**Background**

Builders of small assembly machines for clean rooms swing grippers and workpiece nests between two positions. They need a compact rotary table driven by compressed air, which gives off little dust or grease mist.

**Goals**

- Turn through 180 degrees, with a few degrees spare at each end. Both ends can be set from outside with hand tools, for smaller angles too, and the fitter can read the angle roughly.
- Give 1.5 Nm at 1.0 MPa.
- Swing 90 degrees in 0.3 s and absorb 5 mJ at each end.
- Carry 70 N sideways or along the axis at the load face, and 2 Nm of tilting.
- Let a vacuum line draw off particles.

**Constraints**

- 3,000 a year, at a middle price.
- At most 125 x 65 x 60 mm overall, without fittings, and 0.7 kg.
- Dry, unlubricated air up to 1.0 MPa; 5 to 50 °C; greased for life.
- Machine side: two M6 screws from above or M8 from below, 60 mm apart with the axis midway; a 15 mm spigot on the axis; a 3 mm pin 19 mm from it. Brackets use four M5 screws on 60 x 27 mm on top.
- Load side: eight M5 screws on a 32 mm circle, a 20 mm spigot and a 3 mm pin on the same circle.
- A 4 mm tube passes through the centre.
- Air and vacuum fittings are M5 (ISO 16030 for air). Air connects at one end or at the sides.
- Round 4 mm position switches fit on either side without opening the unit.
- The maker has CNC machining, gear cutting and clean assembly. Its suppliers cover castings, extrusions, sheet metal, mouldings, fasteners, heat treatment, coating and standard pneumatic parts.

# The design

**What the brief asks of the drive**

The hardest demands are 1.5 Nm and 180 degrees inside 125 mm. I take 190 degrees, which leaves 5 to trim at each end. The worst static case is full pressure held against an end stop with the table loaded.

**1. Racks instead of a vane**

A vane 15 mm wide, reaching from radius 5 to 16, gives 1.73 Nm at 1 MPa and fits. But its seal has straight edges and corners, and its chamber adjoins the shaft, where leakage would carry particles out. Round pistons take bought lip seals, so I choose pistons with racks.

**2. Two racks, both pushing both ways**

- A 15 mm piston gives 177 N at 1 MPa. Two at a pitch radius of 5.6 mm give 353 x 5.6 = 1.98 Nm. One alone gives 0.99, so each port must feed one bore at the front and the other at the rear.
- Two 12 mm pistons would give 1.27 Nm. Two 20 mm pistons with the same gear face would make the unit about 66 mm wide over its plugs.
- Racks on two levels could have larger bores, but another bore and wall add 18 mm to a 54 mm height.

**3. A pinion between too weak and too long**

- Module 0.8 with 14 teeth gives the 5.6 mm radius and an 18.6 mm stroke. Ten teeth would give 1.41 Nm. Twenty would lengthen the unit to about 130 mm.
- A profile shift of 0.5 prevents undercut. Tips at 13.4 mm diameter keep a 0.36 mm land.
- At their tips the rack teeth are only 5.3 mm wide, because the rack is round. 177 / (5.3 x 0.8) = 42 MPa, or about 125 MPa with a form factor of 3. Hardened 42CrMo4 and 420 stainless carry that easily.

**4. Bearings sized for the stopped condition**

- While the racks turn the table, their forces on the pinion form a couple. When one rack rests on its stop, both tooth forces push the pinion the same way, with 353 N.
- The bearings are 30.5 mm apart. The lower one (8 x 16 x 5) takes 232 N of this and up to 108 N from the table loads, 340 N in all. The upper one (20 x 32 x 7) takes up to 300 N. Typical static ratings are about 0.57 and 2.3 kN.
- The upper bearing locates the shaft. The lower journal slides in its ring.
- Collar and table each stand 0.3 mm off their floors, so their screws clamp the upper bearing's rings.

**5. Racks that never touch the bore**

The racks are 14.6 mm in diameter and ride on split acetal rings of 14.85. At the end of a 190 degree swing a ring's inner edge, with its play, is still 0.35 mm outside the gear window. The pads' give at 1 MPa takes 0.29 of this. The 0.06 left is too little for tolerances, so the ring grooves must move 0.3 mm outward before release. A lip seal at each end faces the pressure, so the gear chamber is unpressurised. A magnet in a notch in each rack's back trips the switches.

**6. End stops that can be set from outside**

- An M8x1 bolt for each direction passes through the port cover. One turn moves the end by 10.2 degrees, and each bolt can take away 95.
- The rack lands on a 2 mm polyurethane pad, at 353 / 25.1 = 14 MPa inside its rounded edge. The other rack keeps pushing, which takes up the backlash.
- The bolts sit 2 mm inward of the bore axes. This leaves 2.5 mm of wall to the air drillings; on the axes it would be 0.5.
- A scale on the table's rim is read against grooves in the collar.

**7. Air ducts inside the housing**

- Two 3 mm passages run along the body, and straight drillings in the covers join them to the bores. In the rear cover the circuits cross at different heights, 3 mm apart at the closest. Pressed balls close the drillings.
- A 90-degree swing in 0.3 s moves 10.4 cm³/s. Even through one 2 mm hole that is only 3.3 m/s.

**8. Suction where the shaft comes out**

The collar holds the upper bearing and, above it, a ring-shaped room with the vacuum port. Air enters through a 0.2 mm gap round the table's hub. A duct also connects the gear chamber, so leakage past the piston seals is drawn off.

**9. Four long bolts for both covers**

Eight short screws would be stock items, but would put heads on the port face, where dirt collects. Four M3x85 bolts from the rear keep cover screws off that face. They have to be made specially. The port cover is pushed off by 269 N from a bore, 28 N from a passage and 353 N from a stop: 650 N. One bolt taking it all would see 129 MPa, without preload. Strength class and tightening torque are still to be worked out.

**Making 3,000 a year**

- Body: 6063-T6 extrusion, because bores, passages, bolt voids and switch slots all run lengthwise. It is sawn, milled, honed and hard anodised. A steel body of some 73 cm³ would add 0.37 kg and break the mass limit.
- Covers: milled from 6061-T6 flat bar, with straight drillings only.
- Collar and table: turned from 6061-T6, then milled.
- Pinion: turned, hobbed, induction hardened and ground. There is 12.5 mm between the teeth and the shoulder's rim for the hob to run out.
- Racks: turned, milled, toothed and induction hardened.
- Stop bolts and tie bolts: cold headed, thread rolled, hardened and plated.
- Wear rings: injection moulded. Pads: compression moulded.
- Bought: bearings, seals, O-rings, magnets, pins, balls, stock screws, nuts, seal washers and plugs.

**Order of assembly**

1. Press the balls into the covers and lay in the O-rings.
2. Press the lower bearing and cover dowels into the body.
3. Fit each rack with its magnet, wear rings and one seal. Grease it and push it through, bare end first, until the other seal groove shows. Fit that seal and draw the rack back to mid stroke, 10.5 mm below the body's end faces.
4. Press the upper bearing and timing pin onto the pinion. Lower it into mesh with the pin toward the rear.
5. Screw on the collar, then the table, with threadlocker.
6. Fit both covers and tighten the tie bolts evenly, also with threadlocker.
7. Snap the pads into the stop bolts. Fit these, seal washers, nuts and side plugs.
8. Test leakage, starting pressure and swing.

**Check against the brief**

- Swing: met, 190 degrees, adjustable down to nothing; scale marks every 4.5 degrees.
- Torque: 1.98 Nm before friction, the same over the whole swing. Losses may reach 24%; I estimate 1.78 Nm. To be tested.
- 90 degrees in 0.3 s, and 5 mJ at the ends: to be tested.
- Table loads: within the bearings' static ratings; the screwed joints and stiffness are to be tested.
- Particle removal: M5 vacuum port fitted; cleanliness to be tested.
- Size: met, 109.7 x 55.4 x 54 mm with the bolts fully out, against 125 x 65 x 60.
- Mass: met, 0.59 kg against 0.7.
- 1.0 MPa in both circuits, dry air, temperature and grease life: to be tested.
- Machine, load, air and bracket interfaces: met, if the machine's spigot is shorter than 2.5 mm, the load's shorter than 4 mm and both pins project less than 3.5 mm. The load's screws may enter 8 mm at most, as the collar lies 0.5 mm under the table.
- Tube: met, 5 mm passage for 4 mm.
- Switches: the 4.2 mm slots accept them; switching to be tested.
- Price: not costed; suppliers' prices for 3,000 a year are needed.

**Trade-offs I accept**

- The pads give, by an estimated 1.6 degrees at 0.5 MPa and 3 degrees at 1 MPa. The ends must be set at working pressure. Creep under a steady 14 MPa would shift them and has to be measured at 50 °C.
- Only air pressure holds the end position. There is no brake.
- Some walls are thin: 1.1 mm between a mounting hole and a bore, 1.0 mm between a bracket thread and an air passage, 0.85 mm between that thread and a bolt void. Pressure puts only 1 x 7.5 / 1.1 = 7 MPa on the first; leakage must be tested with the screws tightened.
- Changing the seals means removing covers, table, collar and pinion.

design.py (build123d, millimetres) builds the pieces and their assembly, and ends with product, the parts list, where each made piece names the folder of its shop programs. Its other words: bodies: what moves as one, the first standing still; joins: how the copies of a body hold; joints: a tree, each at 0 in the pose drawn; after: joints that move first; holds_by: the pair that keeps a setting, or hand, or load; flexible: thin and springy; stops: copies that meet at the end of a range; couples: gears, screws, belts and cables; order: each copy with the way it comes from, and how far; show: about six seconds of the product at work; stands: false if it is held, hung or bolted down; mounted: what a wall, door or bench holds; comes_out: pulls right out; carries: the load of its use; yearly: how many are made in a year; spec: the ratings, loads, sizes and flows of such a product; aside: pushed off its place meanwhile.

FILE: design.py
"""Pneumatic rotary table, size 10, clean room type: two rack pistons swing a hollow pinion and its table."""
from math import acos, cos, degrees, pi, radians, tan

from build123d import *


# Threads (ISO 261): major diameter, pitch, tap drill
M2_5, M3, M5, M8, M8X1 = (2.5, 0.45, 2.05), (3, 0.5, 2.5), (5, 0.8, 4.2), (8, 1.25, 6.8), (8, 1, 7)
CLEAR_M2_5, CLEAR_M3 = 2.9, 3.4
BREAK = 0.3  # chamfer on ends and mouths

# Housing
WIDTH, HEIGHT, BODY_L, COVER_T = 50, 34, 73, 9.5
CORNER = 1.2
AXIS_Z = 15.5  # height of pistons and stop bolts
SWITCH_PITCH, SWITCH_Y, SWITCH_D, SWITCH_MOUTH = 13, 22.5, 4.2, 3.2  # C-slots for round 4 mm switches
CHANNEL_W, CHANNEL_DEPTH = 5, 2.5
MOUNT_X, MOUNT_CB_D, MOUNT_CB_DEPTH = 30, 11, 6.5
MOUNT_THREAD = 12  # M8 from below
TOP_Y, TOP_THREAD = 13.5, 7  # M5
BORE_D, BORE_Y = 15, 12  # piston bores
LEAD_L, LEAD_ANGLE = 1, 30  # lead-ins for the lip seals
LEAD_D = BORE_D + 2 * LEAD_L * tan(radians(LEAD_ANGLE))
CENTRING_D, BASE_SLOT_X = 15, 19  # H9 bore and pin slot in the underside
TIES = [(s * y, z) for y, z in ((8.25, 27), (BORE_Y, 3.8)) for s in (-1, 1)]  # tie bolts from the rear leave the port face plain
TIE_L, TIE_THREAD, TIE_CB_D, TIE_CB_DEPTH = 85, 7.5, 6, 3.2
TIE_HEAD_D, TIE_KEY, TIE_ROLLED = 5.5, 2.5, 12  # head as ISO 4762, which isn't sold so long
TIE_VOID_D = 3.8  # extruded, so wider than a drilled hole
DOWELS = [(s * 6.5, 4) for s in (-1, 1)]  # locate each cover
PIN_D, PIN_L, PIN_DEPTH, PIN_SLIP_D = 2, 6, 3.6, 2.05  # dowels and timing pin, ISO 2338

# Air: M5 ports with flat seats (ISO 16030)
PORT_Y, PORT_Z, SIDE_PORT_X, SIDE_PORT_Z = 17.25, 27.8, 5, 29
PORT_THREAD = 5.7  # 4.5 of full thread and the tap's lead
PASSAGE_D, PASSAGE_Y = 3, 18.5  # along the body at port height
DUCT_X, RISER_D, RISER_Y, RISER_L, LINK_D = 4.25, 2.5, 17.75, 28.5, 2  # drillings in the covers, all in one plane
CROSS_D, CROSS_LINK_Y, CROSS_LINK_Z = 3, 8, 10  # across the rear cover
BALL_D, BALL_SEAT_D, BALL_SEAT_DEPTH, BALL_SINK = 3.5, 3.47, 4, 2.1
CORD, BORE_RING_D, PASSAGE_RING_D, GLAND_W, GLAND_DEPTH = 1, 16.5, 4, 1.5, 0.75  # O-rings

# Gear
MODULE, TEETH, SHIFT, PRESSURE_ANGLE, BACKLASH = 0.8, 14, 0.5, 20, 0.06  # the backlash comes off pinion and rack alike
ADDENDUM, TOOTH_LEAD, SWING = 0.7, 0.5, 190  # short tips keep a land; the chamfered ends slide into mesh
GEAR_LOW, GEAR_HIGH = 10.5, 19  # leaves 12.5 under the shoulder's rim for the hob to run out
PITCH_R = MODULE * TEETH / 2
DATUM_R = PITCH_R + SHIFT * MODULE
TIP_R, ROOT_R = DATUM_R + ADDENDUM, DATUM_R - 1.25 * MODULE
MM_PER_DEG = PITCH_R * pi / 180
HALF_STROKE = SWING / 2 * MM_PER_DEG

# Bearings (ISO 15): bore, outside, width, inner ring's outside
UPPER, LOWER = (20, 32, 7, 23.8), (8, 16, 5, 10.6)  # 6804 locates the shaft; 688 floats, and its rubber seals shut the gear chamber
UPPER_Z, LOWER_Z = 32, 2.5
UPPER_TOP, LOWER_TOP = UPPER_Z + UPPER[2], LOWER_Z + LOWER[2]
CHAMBER_D, RELIEF_D, RELIEF_Z = 16.5, 27, 30
NIP = 0.3  # collar and table stand this far off their floors, so that their screws always clamp the upper rings
NECK_Z = LOWER_TOP + 0.5
LOWER_SEAT_D, LOWER_JOURNAL_D = LOWER[1] - 0.01, LOWER[0] - 0.01  # M7, and g6 so that the journal slides
UPPER_JOURNAL_D, SPIGOT_D = UPPER[0] + 0.01, UPPER[0] - 0.02  # k5, and a slip fit in the table

# Pinion
HOLLOW_D, NECK_D, NECK_R, HEAD_Z, HEAD_THREAD, PIN_R = 5, 9.8, 1, 42, 5.5, 7.5
SHOULDER_D, SHOULDER_Z, SHOULDER_RIM, SHOULDER_FOOT_D = 22, 30.5, 0.5, 19  # coned underneath, clear of the hob

# Rack pistons
RACK_D, RACK_L, RACK_LEAD, FLAT_L, GAPS = 14.6, 52, 0.5, 30, 11
RACK_PITCH_Y = BORE_Y - DATUM_R
WEAR_X, WEAR_W, WEAR_ID, WEAR_OD, WEAR_SPLIT, WEAR_GROOVE_W = 18.2, 3, 13, 14.85, 1, 3.3
SEAL_X, SEAL_W, SEAL_ID, SEAL_GROOVE_W, LIP = 23, 2.4, 11, 2.8, 0.2
MAGNET_D, MAGNET_L, MAGNET_Y, CRADLE_D, CRADLE_L = 4, 5, 5, 4.1, 6  # its poles lie along the stroke
NOTCH_W, NOTCH_Y = 12, 4.2  # keeps the rack's steel from shorting the magnet's field

# Collar
COLLAR_SEAT_D, COLLAR_TOP, COLLAR_R = 46, 45.5, 0.5
COLLAR_D, COLLAR_Z = COLLAR_SEAT_D - 0.03, UPPER_Z + NIP  # it houses the upper bearing and is centred in a recess of the body
COLLAR_H = COLLAR_TOP - COLLAR_Z
INDEX_MARKS, INDEX_W, INDEX_DEPTH = 4, 0.8, 0.4
VACUUM_Z = COLLAR_H - 6  # M5 in the round rim
SUCTION_D, SUCTION_TOP, RUNNING_GAP = 29, COLLAR_H - 3, 0.2
VENT_D, VENT_Y, VENT_W, VENT_DEPTH = 2, 18, 3, 1  # takes the suction past the bearing to the gear chamber
COLLAR_SCREWS = (19.5, 4, 45)  # radius, count, first angle
COLLAR_CB_D, COLLAR_CB_DEPTH, COLLAR_SCREW_L, COLLAR_THREAD = 5, 6.5, 12, 6

# Table
TABLE_D, TABLE_T, TABLE_Z, TABLE_CHAMFER = 45, 8, 54, 1
RECESS_D, RECESS_DEPTH, WELL_D, WELL_DEPTH = 20, 4, 19, 6.5  # the recess is the load's H9 register
LOAD_PCD, LOAD_HOLES = 32, 8
SLOT_W, SLOT_L, SLOT_DEPTH, SLOT_ANGLE = 3, 5, 3.5, 22.5  # for a 3 mm dowel
TABLE_SCREWS = (6, 6, 30)  # radius, count, first angle
SCREW_L, SCREW_HEAD_D, SCREW_KEY = 10, 4.5, 2
TICKS = [(80, 3, 0.2), (8, 5, 0.4)]  # count, length, depth
TICK_D = 1  # round-bottomed ticks
HUB_D = 23
HUB_L, REGISTER_DEPTH = TABLE_Z - UPPER_TOP, HEAD_Z + NIP - UPPER_TOP

# Stops and plugs
BOLT_Y, BOLT_L, BOLT_CHAMFER, SOCKET_AF, SOCKET_DEPTH = 10, 26.4, 0.6, 4, 4
PAD_D, PAD_T, PAD_R, PAD_VENT_D = 6.4, 2, 0.3, 1.3  # the rack lands and rests on this pad; it passes the cover's thread
STEM_D, STEM_L, BARB_D, BARB_Z, UNDERCUT_D = 3, 3, 3.7, 1.5, 3.8  # the pad's stem snaps into the bolt's tip
BULGE_D, BULGE_DEPTH = 8.5, 1.5  # room in the cover for the squeezed pad
NUT_AF, NUT_T, WASHER_D, WASHER_T = 12, 5, 16, 1.3
WASHER_BORE, WASHER_LIP_D, WASHER_LIP_T = 10.4, 7.4, 1.6
PLUG_AF, PLUG_T, PLUG_L, PLUG_SLOT, GASKET_T = 7, 2.3, 3.2, 1, 0.4

UP, DOWN = (Align.CENTER, Align.CENTER, Align.MIN), (Align.CENTER, Align.CENTER, Align.MAX)
SIDES = (-1, 1)
SWITCHES = [(s * SWITCH_Y, AXIS_Z + t * SWITCH_PITCH / 2) for s in SIDES for t in SIDES]


def facing(at, normal):
    """A place whose z axis points out of a face."""
    return Plane(at, z_dir=normal).location


def drill_depth(thread, depth):
    """A tap needs room under its tip."""
    return round(depth + 1.6 * thread[1], 1)


def drilled(d, depth, flat=False):
    """A hole down from z = 0 with a 118 degree point, or a flat floor."""
    with BuildPart() as hole:
        Cylinder(d / 2, depth, align=DOWN)
        if not flat:
            with Locations((0, 0, -depth)):
                Cone(0, d / 2, d / 2 / tan(radians(59)), align=DOWN)
    return hole.part


def tapped(thread, depth, flat=False):
    with BuildPart() as hole:
        Cylinder(thread[0] / 2, depth, align=DOWN)
        add(drilled(thread[2], drill_depth(thread, depth), flat))
    return hole.part


def turned(*points):
    """A solid of revolution about z from (radius, z) corners."""
    with BuildPart() as solid:
        with BuildSketch(Plane.XZ):
            Polygon(*points, align=None)
        revolve(axis=Axis.Z)
    return solid.part


def rim(part, d, at, axis="Z"):
    """The round edges of diameter d at a place along an axis."""
    return [e for e in part.edges().filter_by(GeomType.CIRCLE)
            if abs(2 * e.radius - d) < 0.01 and abs(getattr(e.arc_center, axis) - at) < 0.01]


def body_section():
    """The extruded outline, without its voids."""
    with BuildSketch() as section:
        Rectangle(WIDTH, HEIGHT, align=(Align.CENTER, Align.MIN))
        chamfer(section.vertices(), CORNER)
        with Locations(*SWITCHES):
            Circle(SWITCH_D / 2, mode=Mode.SUBTRACT)
        with Locations(*[(y / SWITCH_Y * WIDTH / 2, z) for y, z in SWITCHES]):
            Rectangle(WIDTH - 2 * SWITCH_Y, SWITCH_MOUTH, mode=Mode.SUBTRACT)
        with Locations(*[(s * WIDTH / 2, AXIS_Z) for s in SIDES]):
            Rectangle(2 * CHANNEL_DEPTH, CHANNEL_W, mode=Mode.SUBTRACT)
    return section.sketch


def make_body():
    with BuildPart() as body:
        with BuildSketch(Plane.YZ):
            add(body_section())
            with Locations(*[(s * BORE_Y, AXIS_Z) for s in SIDES]):
                Circle(BORE_D / 2, mode=Mode.SUBTRACT)
            with Locations(*[(s * PASSAGE_Y, PORT_Z) for s in SIDES]):
                Circle(PASSAGE_D / 2, mode=Mode.SUBTRACT)
            with Locations(*TIES):
                Circle(TIE_VOID_D / 2, mode=Mode.SUBTRACT)
        extrude(amount=BODY_L / 2, both=True)
        with Locations(*[facing((s * BODY_L / 2, t * BORE_Y, AXIS_Z), (s, 0, 0)) for s in SIDES for t in SIDES]):
            Cone(BORE_D / 2, LEAD_D / 2, LEAD_L, align=DOWN, mode=Mode.SUBTRACT)
        with Locations(*[facing((s * BODY_L / 2, y, z), (s, 0, 0)) for s in SIDES for y, z in DOWELS]):
            add(drilled(PIN_D, PIN_DEPTH), mode=Mode.SUBTRACT)
        # Gear chamber, bearing seat, collar recess and suction groove
        for d, z in ((CENTRING_D, 0), (LOWER_SEAT_D, LOWER_Z), (CHAMBER_D, LOWER_TOP), (RELIEF_D, RELIEF_Z), (COLLAR_SEAT_D, UPPER_Z)):
            with Locations((0, 0, z)):
                Cylinder(d / 2, HEIGHT, align=UP, mode=Mode.SUBTRACT)
        with BuildSketch(Plane.XY.offset(UPPER_Z)):
            SlotCenterPoint((0, -VENT_Y / 2), (0, -VENT_Y), VENT_W)
        extrude(amount=-VENT_DEPTH, mode=Mode.SUBTRACT)
        with Locations((0, 0, UPPER_Z)), PolarLocations(*COLLAR_SCREWS):
            add(tapped(M2_5, COLLAR_THREAD), mode=Mode.SUBTRACT)
        with Locations((0, 0, HEIGHT)):
            with GridLocations(2 * MOUNT_X, 0, 2, 1):
                CounterBoreHole(M8[2] / 2, MOUNT_CB_D / 2, MOUNT_CB_DEPTH)
            with GridLocations(2 * MOUNT_X, 2 * TOP_Y, 2, 2):
                add(tapped(M5, TOP_THREAD), mode=Mode.SUBTRACT)
        with GridLocations(2 * MOUNT_X, 0, 2, 1):
            Cylinder(M8[0] / 2, MOUNT_THREAD, align=UP, mode=Mode.SUBTRACT)
        with BuildSketch():
            with Locations((BASE_SLOT_X, 0)):
                SlotOverall(SLOT_L, SLOT_W)
        extrude(amount=SLOT_DEPTH, mode=Mode.SUBTRACT)
    return body.part


def cover_blank(way):
    """What both covers share. The joint face is x = 0 and the metal lies toward way."""
    with BuildPart() as cover:
        with BuildSketch(Plane.YZ) as outline:
            Rectangle(WIDTH, HEIGHT, align=(Align.CENTER, Align.MIN))
            chamfer(outline.vertices().group_by(Axis.Y)[0], CORNER)
            with Locations(*[(y / SWITCH_Y * WIDTH / 2, z) for y, z in SWITCHES]):
                SlotCenterToCenter(WIDTH - 2 * SWITCH_Y, SWITCH_D, mode=Mode.SUBTRACT)
        extrude(amount=way * COVER_T)
        with BuildSketch(Plane.YZ):  # O-ring glands
            with Locations(*[(s * BORE_Y, AXIS_Z) for s in SIDES]):
                Circle(BORE_RING_D / 2 + CORD)
                Circle(BORE_RING_D / 2 + CORD - GLAND_W, mode=Mode.SUBTRACT)
            with Locations(*[(s * PASSAGE_Y, PORT_Z) for s in SIDES]):
                Circle(PASSAGE_RING_D / 2 + CORD)
        extrude(amount=way * GLAND_DEPTH, mode=Mode.SUBTRACT)
        with Locations(*[facing((0, y, z), (-way, 0, 0)) for y, z in DOWELS]):
            add(drilled(PIN_SLIP_D, PIN_DEPTH), mode=Mode.SUBTRACT)
    return cover.part


# Each port feeds the front of its own bore and, across the rear cover, the back of the other.
# There one circuit comes down to mid height and the other runs under it from a switch notch, so that they never cross.
# Mouth, outward normal, diameter and depth of the ducts, which balls shut, and of their links to the joint face
FLOOR_Y, LOW_Z = SWITCH_Y - SWITCH_D / 2, AXIS_Z - SWITCH_PITCH / 2
PORT_DUCTS = [((-DUCT_X, s * RISER_Y, 0), (0, 0, -1), RISER_D, RISER_L) for s in SIDES]
PORT_LINKS = [((0, s * RISER_Y, z), (1, 0, 0), LINK_D, DUCT_X) for z in (AXIS_Z, PORT_Z) for s in SIDES]
REAR_DUCTS = [((DUCT_X, WIDTH / 2, AXIS_Z), (0, 1, 0), CROSS_D, WIDTH / 2 + CROSS_LINK_Y),
              ((DUCT_X, FLOOR_Y, LOW_Z), (0, 1, 0), CROSS_D, FLOOR_Y + RISER_Y),
              ((DUCT_X, RISER_Y, HEIGHT), (0, 0, 1), RISER_D, HEIGHT - AXIS_Z),
              ((DUCT_X, -RISER_Y, 0), (0, 0, -1), RISER_D, RISER_L)]
REAR_LINKS = [((0, y, z), (-1, 0, 0), LINK_D, DUCT_X)
              for y, z in ((-CROSS_LINK_Y, AXIS_Z), (BORE_Y, CROSS_LINK_Z), (RISER_Y, PORT_Z), (-RISER_Y, PORT_Z))]


def air_ways(ducts, links):
    with BuildPart() as ways:
        for at, normal, d, depth in ducts + links:
            with Locations(facing(at, normal)):
                add(drilled(d, depth))
        with Locations(*[facing(*duct[:2]) for duct in ducts]):
            add(drilled(BALL_SEAT_D, BALL_SEAT_DEPTH))
            Cylinder(BALL_SEAT_D / 2, SWITCH_D / 2, align=UP)  # opens a seat that starts in a notch's round floor
    return ways.part


def make_port_cover():
    with BuildPart() as cover:
        add(cover_blank(-1))
        with Locations(*[facing((0, s * BOLT_Y, AXIS_Z), (1, 0, 0)) for s in SIDES]):
            CounterBoreHole(M8X1[0] / 2, BULGE_D / 2, BULGE_DEPTH)
        with Locations(*[facing((-COVER_T, s * PORT_Y, PORT_Z), (-1, 0, 0)) for s in SIDES]):
            add(tapped(M5, PORT_THREAD, flat=True), mode=Mode.SUBTRACT)
        with Locations(*[facing((-SIDE_PORT_X, s * WIDTH / 2, SIDE_PORT_Z), (0, s, 0)) for s in SIDES]):
            add(tapped(M5, PORT_THREAD), mode=Mode.SUBTRACT)
        with Locations(*[facing((0, y, z), (1, 0, 0)) for y, z in TIES]):
            add(tapped(M3, TIE_THREAD, flat=True), mode=Mode.SUBTRACT)
        add(air_ways(PORT_DUCTS, PORT_LINKS), mode=Mode.SUBTRACT)
    return cover.part


def make_rear_cover():
    with BuildPart() as cover:
        add(cover_blank(1))
        with Locations(*[facing((COVER_T, y, z), (1, 0, 0)) for y, z in TIES]):
            CounterBoreHole(CLEAR_M3 / 2, TIE_CB_D / 2, TIE_CB_DEPTH)
        add(air_ways(REAR_DUCTS, REAR_LINKS), mode=Mode.SUBTRACT)
    return cover.part


def make_collar():
    with BuildPart() as collar:
        Cylinder(COLLAR_D / 2, COLLAR_H, align=UP)
        fillet(rim(collar, COLLAR_D, COLLAR_H), COLLAR_R)
        for d, top in ((UPPER[1], UPPER_TOP - COLLAR_Z), (SUCTION_D, SUCTION_TOP), (HUB_D + 2 * RUNNING_GAP, COLLAR_H)):
            Cylinder(d / 2, top, align=UP, mode=Mode.SUBTRACT)
        with Locations((0, 0, COLLAR_H)), PolarLocations(*COLLAR_SCREWS):
            CounterBoreHole(CLEAR_M2_5 / 2, COLLAR_CB_D / 2, COLLAR_CB_DEPTH)
        with PolarLocations(COLLAR_D / 2, INDEX_MARKS):
            Box(2 * INDEX_DEPTH, INDEX_W, COLLAR_H, align=UP, mode=Mode.SUBTRACT)
        with Locations(facing((0, -COLLAR_D / 2, VACUUM_Z), (0, -1, 0))):
            Cylinder(M5[0] / 2, PORT_THREAD, align=DOWN, mode=Mode.SUBTRACT)
            Cylinder(M5[2] / 2, COLLAR_D / 2, align=DOWN, mode=Mode.SUBTRACT)
        with Locations((0, -VENT_Y, 0)):
            Cylinder(VENT_D / 2, VACUUM_Z, align=UP, mode=Mode.SUBTRACT)
    return collar.part


def make_table():
    """The load face is z = 0."""
    with BuildPart() as table:
        Cylinder(TABLE_D / 2, TABLE_T, align=DOWN)
        Cylinder(HUB_D / 2, HUB_L, align=DOWN)
        for d, depth in ((RECESS_D, RECESS_DEPTH), (WELL_D, WELL_DEPTH), (HOLLOW_D, HUB_L)):
            Cylinder(d / 2, depth, align=DOWN, mode=Mode.SUBTRACT)
        chamfer(rim(table, TABLE_D, 0) + rim(table, RECESS_D, 0), TABLE_CHAMFER)
        with Locations((0, 0, -HUB_L)):  # register on the pinion's head
            Cylinder(UPPER[0] / 2, REGISTER_DEPTH, align=UP, mode=Mode.SUBTRACT)
        with Locations(facing((PIN_R, 0, REGISTER_DEPTH - HUB_L), (0, 0, -1))):  # timing pin
            add(drilled(PIN_SLIP_D, PIN_DEPTH), mode=Mode.SUBTRACT)
        with PolarLocations(LOAD_PCD / 2, LOAD_HOLES):
            Hole(M5[0] / 2)
        with PolarLocations(*TABLE_SCREWS):
            Hole(CLEAR_M2_5 / 2)
        with BuildSketch():
            with PolarLocations(LOAD_PCD / 2, 1, SLOT_ANGLE):
                SlotOverall(SLOT_L, SLOT_W)
        extrude(amount=-SLOT_DEPTH, mode=Mode.SUBTRACT)
        chamfer(table.edges(Select.LAST).group_by(Axis.Z)[-1], BREAK)
        for count, length, depth in TICKS:
            with Locations((0, 0, -TABLE_T)), PolarLocations((TABLE_D + TICK_D) / 2 - depth, count):
                Cylinder(TICK_D / 2, length, align=UP, mode=Mode.SUBTRACT)
    return table.part


def flank_point(r, side):
    """The point at radius r on the involute of a tooth that points along x."""
    alpha = radians(PRESSURE_ANGLE)
    roll = acos(min(1, PITCH_R * cos(alpha) / r))
    half = (MODULE * (pi / 2 + 2 * SHIFT * tan(alpha)) - BACKLASH) / (2 * PITCH_R) + tan(alpha) - alpha - tan(roll) + roll
    return Vector(r, 0).rotate(Axis.Z, side * degrees(half))


def make_pinion():
    """Heights are those above the body's underside."""
    with BuildSketch() as tooth:
        with BuildLine():
            for side in SIDES:
                ThreePointArc(*[flank_point(r, side) for r in (ROOT_R, DATUM_R, TIP_R)])
            ThreePointArc(flank_point(TIP_R, -1), (TIP_R, 0), flank_point(TIP_R, 1))
            Polyline(flank_point(ROOT_R, -1), (0, 0), flank_point(ROOT_R, 1))
        make_face()
    with BuildPart() as pinion:
        with BuildSketch(Plane.XY.offset(GEAR_LOW)):
            Circle(ROOT_R)
            with PolarLocations(0, TEETH, 90):
                add(tooth.sketch)
        extrude(amount=GEAR_HIGH - GEAR_LOW)
        with Locations((0, 0, GEAR_LOW)):
            Cone(TIP_R - TOOTH_LEAD, TIP_R - TOOTH_LEAD + HEAD_Z, HEAD_Z, align=UP, mode=Mode.INTERSECT)
        for d, low, high in ((LOWER_JOURNAL_D, LOWER_Z, NECK_Z), (NECK_D, NECK_Z, UPPER_Z), (SHOULDER_D, UPPER_Z - SHOULDER_RIM, UPPER_Z),
                             (UPPER_JOURNAL_D, UPPER_Z, UPPER_TOP), (SPIGOT_D, UPPER_TOP, HEAD_Z)):
            with Locations((0, 0, low)):
                Cylinder(d / 2, high - low, align=UP)
        with Locations((0, 0, SHOULDER_Z)):
            Cone(SHOULDER_FOOT_D / 2, SHOULDER_D / 2, UPPER_Z - SHOULDER_RIM - SHOULDER_Z, align=UP)
        chamfer(rim(pinion, LOWER_JOURNAL_D, LOWER_Z) + rim(pinion, SPIGOT_D, HEAD_Z), BREAK)
        fillet(rim(pinion, NECK_D, SHOULDER_Z), NECK_R)
        with Locations((0, 0, HEAD_Z)):
            Hole(HOLLOW_D / 2)
            with PolarLocations(*TABLE_SCREWS):
                add(tapped(M2_5, HEAD_THREAD), mode=Mode.SUBTRACT)
            with Locations((PIN_R, 0)):
                add(drilled(PIN_D, PIN_DEPTH), mode=Mode.SUBTRACT)
    return pinion.part


def make_rack():
    """Along x, with the teeth toward +y."""
    tip, root = RACK_PITCH_Y + MODULE, RACK_PITCH_Y - 1.25 * MODULE
    with BuildPart() as rack:
        Cylinder(RACK_D / 2, RACK_L, rotation=(0, 90, 0))
        chamfer(rack.edges().filter_by(GeomType.CIRCLE), RACK_LEAD)
        with BuildSketch():
            for x, width, d in ((WEAR_X, WEAR_GROOVE_W, WEAR_ID), (SEAL_X, SEAL_GROOVE_W, SEAL_ID)):
                with Locations(*[(s * x, d / 2) for s in SIDES]):
                    Rectangle(width, RACK_D, align=(Align.CENTER, Align.MIN))
        revolve(axis=Axis.X, mode=Mode.SUBTRACT)
        with BuildSketch():
            with Locations((0, tip)):
                Rectangle(FLAT_L, RACK_D, align=(Align.CENTER, Align.MIN))
            with Locations((0, tip)), GridLocations(pi * MODULE, 0, GAPS, 1):
                Trapezoid(MODULE * (pi / 2 + 2 * tan(radians(PRESSURE_ANGLE))) + BACKLASH, tip - root, 90 - PRESSURE_ANGLE,
                          rotation=180, align=(Align.CENTER, Align.MIN))
            with Locations((0, -NOTCH_Y)):
                Rectangle(NOTCH_W, RACK_D, align=(Align.CENTER, Align.MAX))
        extrude(amount=RACK_D, both=True, mode=Mode.SUBTRACT)
        with Locations((0, -MAGNET_Y, 0)):
            Cylinder(CRADLE_D / 2, CRADLE_L, rotation=(0, 90, 0), mode=Mode.SUBTRACT)
            with GridLocations(CRADLE_L, 0, 2, 1):
                Sphere(CRADLE_D / 2, rotation=(0, 90, 0), mode=Mode.SUBTRACT)
    return rack.part


def make_wear_ring():
    with BuildPart() as ring:
        Cylinder(WEAR_OD / 2, WEAR_W)
        Hole(WEAR_ID / 2)
        with Locations((0, WEAR_OD / 2)):
            Box(WEAR_SPLIT, WEAR_OD / 2, WEAR_W, mode=Mode.SUBTRACT)
    return ring.part


def make_stop_bolt():
    """The tip is z = 0."""
    with BuildPart() as bolt:
        Cylinder(M8X1[0] / 2, BOLT_L, align=UP)
        chamfer(bolt.edges().filter_by(GeomType.CIRCLE), BOLT_CHAMFER)
        with BuildSketch(Plane.XY.offset(BOLT_L)):
            RegularPolygon(SOCKET_AF / 2, 6, major_radius=False)
        extrude(amount=-SOCKET_DEPTH, mode=Mode.SUBTRACT)
        Cylinder(STEM_D / 2, STEM_L, align=UP, mode=Mode.SUBTRACT)
        with Locations((0, 0, BARB_Z)):
            Cylinder(UNDERCUT_D / 2, STEM_L - BARB_Z, align=UP, mode=Mode.SUBTRACT)
    return bolt.part


def make_bumper():
    """The shoulder is z = 0. The vent keeps air from being shut in behind it."""
    with BuildPart() as bumper:
        Cylinder(PAD_D / 2, PAD_T, align=DOWN)
        fillet(rim(bumper, PAD_D, -PAD_T), PAD_R)
        Cylinder(STEM_D / 2, BARB_Z, align=UP)
        with Locations((0, 0, BARB_Z)):
            Cone(BARB_D / 2, STEM_D / 2, STEM_L - BARB_Z, align=UP)
        Hole(PAD_VENT_D / 2)
    return bumper.part


def cap_screw(d, length, head_d, key):
    """ISO 4762."""
    with BuildPart() as screw:
        Cylinder(head_d / 2, d, align=UP)
        Cylinder(d / 2, length, align=DOWN)
        chamfer(rim(screw, head_d, d) + rim(screw, d, -length), d / 10)
        with BuildSketch(Plane.XY.offset(d)):
            RegularPolygon(key / 2, 6, major_radius=False)
        extrude(amount=-d / 2, mode=Mode.SUBTRACT)
    return screw.part


def make_tie_bolt():
    return cap_screw(M3[0], TIE_L, TIE_HEAD_D, TIE_KEY)


# Bought parts

def make_ring(inner, outer, height):
    with BuildPart() as ring:
        Cylinder(outer / 2, height, align=UP)
        Hole(inner / 2)
    return ring.part


def make_bearing(bore, outside, width, split):
    """The inner and the outer ring."""
    rings = ((make_ring(bore, split, width), bore), (make_ring(split + 0.4, outside, width), outside))
    return [chamfer(rim(ring, d, 0) + rim(ring, d, width), BREAK) for ring, d in rings]


def make_piston_seal():
    """A U-cup whose lips point to +z."""
    low, high, half, wall = SEAL_ID / 2, BORE_D / 2, SEAL_W / 2, 0.7
    return turned((low, -half), (high - LIP, -half), (high + LIP, half), (high + LIP - wall, half),
                  ((low + high) / 2, 0), (low - LIP + wall, half), (low - LIP, half))


def make_washer_lip():
    root, tip, edge = WASHER_BORE / 2, WASHER_LIP_D / 2, WASHER_T / 4
    bead, proud = (root + M8X1[0] / 2) / 2, (WASHER_LIP_T - WASHER_T) / 2
    return turned((root, 0), (root, WASHER_T), (bead, WASHER_T + proud), (tip, WASHER_T - edge), (tip, edge), (bead, -proud))


def make_lock_nut():
    with BuildPart() as nut:
        with BuildSketch() as hexagon:
            RegularPolygon(NUT_AF / 2, 6, major_radius=False)
            fillet(hexagon.vertices(), 0.6)
        extrude(amount=NUT_T)
        chamfer(nut.edges().group_by(Axis.Z)[-1], 0.2)
        Hole(M8X1[0] / 2)
    return nut.part


def make_plug():
    with BuildPart() as plug:
        with BuildSketch():
            RegularPolygon(PLUG_AF / 2, 6, major_radius=False)
        extrude(amount=PLUG_T)
        Cone(PLUG_AF / 2 + PLUG_T * tan(radians(60)), PLUG_AF / 2, PLUG_T, align=UP, mode=Mode.INTERSECT)
        with Locations((0, 0, PLUG_T)):
            Box(PLUG_SLOT, 2 * PLUG_AF, 2 * PLUG_SLOT, mode=Mode.SUBTRACT)
        Cylinder(M5[0] / 2, PLUG_L, align=DOWN)
    return plug.part


END_X, FACE_X = BODY_L / 2, BODY_L / 2 + COVER_T
TIP_X = RACK_L / 2 + HALF_STROKE + PAD_T  # the bolts are out for the full swing

if __name__ == "__main__":
    rack, wear_ring, piston_seal = make_rack(), make_wear_ring(), make_piston_seal()
    stop_bolt, bumper, lock_nut, plug = make_stop_bolt(), make_bumper(), make_lock_nut(), make_plug()
    upper_inner, upper_outer = make_bearing(*UPPER)
    lower_inner, lower_outer = make_bearing(*LOWER)
    seal_washer, washer_lip = make_ring(WASHER_BORE, WASHER_D, WASHER_T), make_washer_lip()
    gasket = make_ring(M5[0] + 0.1, PLUG_AF, GASKET_T)
    table_screw, collar_screw = (cap_screw(M2_5[0], length, SCREW_HEAD_D, SCREW_KEY) for length in (SCREW_L, COLLAR_SCREW_L))
    tie_bolt = make_tie_bolt()
    bore_ring, passage_ring = (Torus((d + CORD) / 2, CORD / 2) for d in (BORE_RING_D, PASSAGE_RING_D))
    ball, magnet, pin = Sphere(BALL_D / 2), Cylinder(MAGNET_D / 2, MAGNET_L, align=UP), Cylinder(PIN_D / 2, PIN_L, align=UP)

    racks = [Location((0, s * BORE_Y, AXIS_Z), (0, 0, 90 + s * 90)) for s in SIDES]
    bolts = [Location((0, s * BOLT_Y, AXIS_Z), (0, -90, 0)) for s in SIDES]
    plugs = [Location((-END_X - SIDE_PORT_X, s * WIDTH / 2, SIDE_PORT_Z), (-s * 90, 0, 0)) for s in SIDES]
    glands = [s * (END_X + GLAND_DEPTH / 2) for s in SIDES]
    balls = [Pos(s * END_X, 0, 0) * facing(*duct[:2]) for s, ducts in zip(SIDES, (PORT_DUCTS, REAR_DUCTS)) for duct in ducts]
    assembly = Compound(children=[
        Location((0, 0, 0)) * make_body(),  # Body-1
        Location((-END_X, 0, 0)) * make_port_cover(),  # Port cover-1
        Location((END_X, 0, 0)) * make_rear_cover(),  # Rear cover-1
        Location((0, 0, COLLAR_Z)) * make_collar(),  # Collar-1
        Location((0, 0, TABLE_Z)) * make_table(),  # Table-1
        Location((0, 0, 0)) * make_pinion(),  # Pinion-1
        Location((PIN_R, 0, HEAD_Z - PIN_L / 2)) * pin,  # Timing pin-1
        Location((0, 0, UPPER_Z)) * upper_inner,  # Upper bearing inner ring-1
        Location((0, 0, UPPER_Z)) * upper_outer,  # Upper bearing outer ring-1
        Location((0, 0, LOWER_Z)) * lower_inner,  # Lower bearing inner ring-1
        Location((0, 0, LOWER_Z)) * lower_outer,  # Lower bearing outer ring-1
        *[place * rack for place in racks],  # Rack piston
        *[place * Location((s * WEAR_X, 0, 0), (0, 90, 0)) * wear_ring for place in racks for s in SIDES],  # Wear ring
        *[place * Location((s * SEAL_X, 0, 0), (0, s * 90, 0)) * piston_seal for place in racks for s in SIDES],  # Piston seal
        *[place * Location((-MAGNET_L / 2, -MAGNET_Y, 0), (0, 90, 0)) * magnet for place in racks],  # Magnet
        *[place * Pos(0, 0, TIP_X) * stop_bolt for place in bolts],  # Stop bolt
        *[place * Pos(0, 0, TIP_X) * bumper for place in bolts],  # Bumper
        *[place * Pos(0, 0, FACE_X) * seal_washer for place in bolts],  # Seal washer
        *[place * Pos(0, 0, FACE_X) * washer_lip for place in bolts],  # Seal washer lip
        *[place * Pos(0, 0, FACE_X + WASHER_T) * lock_nut for place in bolts],  # Lock nut
        *[place * gasket for place in plugs],  # Plug gasket
        *[place * Pos(0, 0, GASKET_T) * plug for place in plugs],  # Port plug
        *[Location((x, s * BORE_Y, AXIS_Z), (0, 90, 0)) * bore_ring for x in glands for s in SIDES],  # Bore O-ring
        *[Location((x, s * PASSAGE_Y, PORT_Z), (0, 90, 0)) * passage_ring for x in glands for s in SIDES],  # Passage O-ring
        *[place * Pos(0, 0, -BALL_SINK) * ball for place in balls],  # Plug ball
        *[Location((s * END_X - PIN_L / 2, y, z), (0, 90, 0)) * pin for s in SIDES for y, z in DOWELS],  # Cover dowel
        *[Location((FACE_X - TIE_CB_DEPTH, y, z), (0, 90, 0)) * tie_bolt for y, z in TIES],  # Tie bolt
        *[Pos(0, 0, COLLAR_TOP - COLLAR_CB_DEPTH) * place * collar_screw for place in PolarLocations(*COLLAR_SCREWS)],  # Collar screw
        *[Pos(0, 0, TABLE_Z - WELL_DEPTH) * place * table_screw for place in PolarLocations(*TABLE_SCREWS)],  # Table screw
    ])


def copies(name, *numbers):
    return [f"{name}-{n}" for n in numbers]


def put(names, way, travel):
    return {"put": names, "from": way, "travel": travel}


def thread(size, male, start, end):
    return {"male": male, "d": size[0], "pitch": size[1], "from": start, "to": end}


X, Y, Z, BACK_X, BACK_Y, BACK_Z = [1, 0, 0], [0, 1, 0], [0, 0, 1], [-1, 0, 0], [0, -1, 0], [0, 0, -1]
PAIR, FOUR, SIX = (1, 2), (1, 2, 3, 4), (1, 2, 3, 4, 5, 6)
NUMBERED = tuple(zip(PAIR, SIDES))
LOCKED = (("Table screw", SIX, "Pinion-1"), ("Collar screw", FOUR, "Body-1"), ("Tie bolt", FOUR, "Port cover-1"))
PUSH_OUT = END_X - SEAL_X + SEAL_GROOVE_W / 2  # bares a rack's seal groove beyond the bore
BOLT_TURNS = HALF_STROKE / M8X1[1] * 360  # each bolt takes away half the swing
NUT_TURNS = (TIP_X + BOLT_L - FACE_X - WASHER_T) / M8X1[1] * 360
BAR = 10
THRUST = 2 * BAR / 10 * pi * BORE_D ** 2 / 4

product = {
    "name": "Pneumatic rack and pinion rotary table, size 10, clean room type",
    "yearly": 3000,
    "pieces": {
        "Body": {"folder": "body", "material": "aluminium 6063-T6", "finish": "anodised aluminium"},
        "Port cover": {"folder": "port_cover", "material": "aluminium 6061-T6", "finish": "#8c8c8f anodised",
                       "threads": [thread(M8X1, False, [-BULGE_DEPTH, s * BOLT_Y, AXIS_Z], [-COVER_T, s * BOLT_Y, AXIS_Z]) for s in SIDES]
                       + [thread(M3, False, [0, y, z], [-TIE_THREAD, y, z]) for y, z in TIES]},
        "Rear cover": {"folder": "rear_cover", "material": "aluminium 6061-T6", "finish": "#8c8c8f anodised"},
        "Collar": {"folder": "collar", "material": "aluminium 6061-T6", "finish": "anodised aluminium"},
        "Table": {"folder": "table", "material": "aluminium 6061-T6", "finish": "anodised aluminium"},
        "Pinion": {"folder": "pinion", "material": "alloy steel 42CrMo4", "finish": "steel"},
        "Rack piston": {"folder": "rack", "material": "stainless steel 420", "finish": "stainless steel"},
        "Wear ring": {"folder": "wear_ring", "material": "acetal (POM)", "finish": "white plastic", "flexible": True},
        "Stop bolt": {"folder": "stop_bolt", "material": "bolt steel 23MnB4", "finish": "zinc steel",
                      "threads": [thread(M8X1, True, [0, 0, 0], [0, 0, BOLT_L])]},
        "Tie bolt": {"folder": "tie_bolt", "material": "bolt steel 23MnB4", "finish": "zinc steel",
                     "threads": [thread(M3, True, [0, 0, -TIE_L], [0, 0, TIE_ROLLED - TIE_L])]},
        "Bumper": {"folder": "bumper", "material": "rubber PU", "finish": "black rubber"},  # 95 Shore A
        "Upper bearing inner ring": {"bought": "BEARING 6804", "suffix": "ZZ C3"},
        "Upper bearing outer ring": {"bought": "BEARING 6804", "suffix": "ZZ C3"},
        "Lower bearing inner ring": {"bought": "BEARING 688", "suffix": "2RS C3"},
        "Lower bearing outer ring": {"bought": "BEARING 688", "suffix": "2RS C3"},
        "Timing pin": {"bought": f"ISO2338 {PIN_D}x{PIN_L}"},
        "Cover dowel": {"bought": f"ISO2338 {PIN_D}x{PIN_L}"},
        "Piston seal": {"bought": "pneumatic piston lip seal 15 x 11 x 2.4, NBR", "material": "rubber NBR", "finish": "black rubber"},
        "Magnet": {"bought": f"MAGNET {MAGNET_D}x{MAGNET_L}"},
        "Seal washer": {"bought": "thread seal washer for M8, 16 x 1.3, steel with NBR lip", "material": "steel", "finish": "blackened steel"},
        "Seal washer lip": {"bought": "thread seal washer for M8, 16 x 1.3, steel with NBR lip", "material": "rubber NBR", "finish": "black rubber"},
        "Lock nut": {"bought": "small hexagon nut M8x1, JIS B 1181 type 3", "material": "steel", "finish": "zinc steel",
                     "threads": [thread(M8X1, False, [0, 0, 0], [0, 0, NUT_T])]},
        "Port plug": {"bought": "blanking plug M5, slotted hexagon 7, plated steel", "material": "steel", "finish": "zinc steel",
                      "threads": [thread(M5, True, [0, 0, 0], [0, 0, -PLUG_L])]},
        "Plug gasket": {"bought": "nylon sealing washer for M5 fittings", "material": "PA6", "finish": "grey plastic"},
        "Bore O-ring": {"bought": f"ORING {BORE_RING_D}x{CORD}", "material": "rubber NBR"},
        "Passage O-ring": {"bought": f"ORING {PASSAGE_RING_D}x{CORD}", "material": "rubber NBR"},
        "Plug ball": {"bought": f"BALL {BALL_D}", "material": "stainless steel 420"},
        "Collar screw": {"bought": f"ISO4762 M2.5x{COLLAR_SCREW_L}"},
        "Table screw": {"bought": f"ISO4762 M2.5x{SCREW_L}", "finish": "stainless steel"},
    },
    "bodies": {
        "housing": ["Body-1"],
        "table": ["Table-1", "Pinion-1", "Timing pin-1", "Upper bearing inner ring-1", "Lower bearing inner ring-1", *copies("Table screw", *SIX)],
        **{f"piston {n}": [f"Rack piston-{n}", f"Magnet-{n}", *copies("Wear ring", 2 * n - 1, 2 * n), *copies("Piston seal", 2 * n - 1, 2 * n)] for n in PAIR},
        **{f"bolt {n}": [f"Stop bolt-{n}", f"Bumper-{n}"] for n in PAIR},
        **{f"nut {n}": [f"Lock nut-{n}"] for n in PAIR},
    },
    "joins": [
        ["Timing pin-1", "Pinion-1", "press"],  # m6 in H7 is only a tap fit; the table shuts the pin in
        ["Upper bearing inner ring-1", "Pinion-1", "press"],
        ["Lower bearing outer ring-1", "Body-1", "press"],
        *[[dowel, "Body-1", "press"] for dowel in copies("Cover dowel", *FOUR)],
        *[[f"Magnet-{n}", f"Rack piston-{n}", "glue"] for n in PAIR],
        *[[screw, piece, "glue"] for name, numbers, piece in LOCKED for screw in copies(name, *numbers)],  # medium threadlocker
        *[[f"Bumper-{n}", f"Stop bolt-{n}", "snap"] for n in PAIR],
        *[[f"Plug ball-{n}", "Port cover-1" if n in PAIR else "Rear cover-1", "press"] for n in SIX],
    ],
    "joints": [
        {"name": "swing", "type": "hinge", "on": "housing", "moves": "table", "at": [0, 0, UPPER_Z], "axis": Z,
         "range": [-SWING / 2, SWING / 2], "holds_by": "load"},
        *[{"name": f"stroke {n}", "type": "slide", "on": "housing", "moves": f"piston {n}", "at": [0, s * BORE_Y, AXIS_Z], "axis": X,
           "range": [-HALF_STROKE, HALF_STROKE]} for n, s in NUMBERED],
        *[{"name": f"set {n}", "type": "screw", "on": "housing", "moves": f"bolt {n}", "at": [-FACE_X, s * BOLT_Y, AXIS_Z], "axis": X,
           "pitch": M8X1[1], "range": [0, BOLT_TURNS], "after": {f"unlock {n}": BOLT_TURNS},
           "holds_by": [f"Lock nut-{n}", f"Seal washer-{n}"]} for n, s in NUMBERED],
        *[{"name": f"unlock {n}", "type": "screw", "on": f"bolt {n}", "moves": f"nut {n}", "at": [-FACE_X, s * BOLT_Y, AXIS_Z], "axis": BACK_X,
           "pitch": M8X1[1], "range": [0, NUT_TURNS], "comes_out": True} for n, s in NUMBERED],
    ],
    "couples": [{"follows": f"stroke {n}", "drive": "swing", "ratio": -s * MM_PER_DEG, "between": [f"Rack piston-{n}", "Pinion-1"]} for n, s in NUMBERED],
    "stops": [{"joint": "swing", "at": s * SWING / 2, "between": [f"Rack piston-{n}", f"Bumper-{n}"]} for n, s in NUMBERED],
    "order": [
        {"put": ["Body-1"]},
        put(["Lower bearing outer ring-1", "Lower bearing inner ring-1"], Z, 40),
        put(copies("Cover dowel", 1, 2), BACK_X, 6),
        put(copies("Cover dowel", 3, 4), X, 6),
        # A rack goes in bare end first and takes its second seal beyond the bore: both seals enter heel first, and neither crosses the gear window
        *[step for n, s, front, back in ((1, -1, 1, 2), (2, 1, 4, 3)) for step in (
            {"group": f"piston {n}", "steps": [
                {"put": [f"Rack piston-{n}"]},
                put([f"Magnet-{n}"], [0, s, 0], 8),
                put([f"Wear ring-{front}"], BACK_X, 12),
                put([f"Wear ring-{back}"], X, 12),
                put([f"Piston seal-{back}"], X, 12)]},
            put([f"@piston {n}"], X, 70),
            {**put([f"Piston seal-{front}"], BACK_X, 22),
             "aside": {copy: [-PUSH_OUT, 0, 0] for copy in (f"Rack piston-{n}", f"Magnet-{n}", f"Piston seal-{back}", *copies("Wear ring", front, back))}})],
        {"group": "shaft", "steps": [
            {"put": ["Pinion-1"]},
            put(["Timing pin-1"], Z, 8),
            put(["Upper bearing inner ring-1", "Upper bearing outer ring-1"], Z, 18)]},
        put(["@shaft"], Z, 40),  # with both racks gauged to mid stroke and the timing pin toward the rear
        put(["Collar-1"], Z, 20),
        put(copies("Collar screw", *FOUR), Z, 20),
        put(["Table-1"], Z, 15),
        put(copies("Table screw", *SIX), Z, 20),
        {"group": "port end", "steps": [
            {"put": ["Port cover-1"]},
            put(copies("Plug ball", 1, 2), BACK_Z, 6),
            put(copies("Bore O-ring", 1, 2) + copies("Passage O-ring", 1, 2), X, 5)]},
        put(["@port end"], BACK_X, 15),
        {"group": "rear end", "steps": [
            {"put": ["Rear cover-1"]},
            put(copies("Plug ball", 3, 4), Y, 10),
            put(["Plug ball-5"], Z, 6),
            put(["Plug ball-6"], BACK_Z, 6),
            put(copies("Bore O-ring", 3, 4) + copies("Passage O-ring", 3, 4), BACK_X, 5)]},
        put(["@rear end"], X, 15),
        put(copies("Tie bolt", *FOUR), X, 95),
        *[step for n in PAIR for step in (
            {"group": f"stop {n}", "steps": [{"put": [f"Stop bolt-{n}"]}, put([f"Bumper-{n}"], X, 6)]},
            put([f"@stop {n}"], BACK_X, 15))],
        *[put([f"Seal washer-{n}", f"Seal washer lip-{n}"], BACK_X, 22) for n in PAIR],
        put(copies("Lock nut", *PAIR), BACK_X, 22),
        *[put([f"{part}-{n}"], [0, s, 0], 8) for n, s in NUMBERED for part in ("Plug gasket", "Port plug")],
    ],
    "show": [
        {"move": {"swing": SWING / 2}, "seconds": 1},
        {"move": {"swing": -SWING / 2}, "seconds": 2},
        {"move": {"swing": SWING / 2}, "seconds": 2},
        {"move": {"swing": 0}, "seconds": 1},
    ],
    "stands": False,
    "mounted": ["Body-1"],
    "carries": [{"on": ["Table-1"], "newtons": 78}],
    "spec": {
        "size": [109.7, 55.4, TABLE_Z],
        "grams": 590,
        "mates": [["Table-1", "PCD 32"], ["Table-1", "M5"], ["Port cover-1", "M5"], ["Collar-1", "M5"], ["Body-1", "M8"], ["Body-1", "M5"]],
        "work": [{"drive": "stroke 1", "by": "fluid", "out": "swing", "travel": SWING, "newtons": 1780, "rated": THRUST}],
        "loads": [{"joint": "swing", "newton_metres": 1.78}, {"on": "Table-1", "newtons": 78, "way": Y, "at": [0, 0, TABLE_Z]},
                  {"in": "Body-1", "bar": BAR}],
        "flows": [{"of": "air", "bar": BAR, "in": [1 - FACE_X, s * PORT_Y, PORT_Z], "out": [x, y, AXIS_Z], "bore": 1.5}
                  for s in SIDES for x, y in ((5 - END_X, s * BORE_Y), (END_X - 5, -s * BORE_Y))],
    },
}
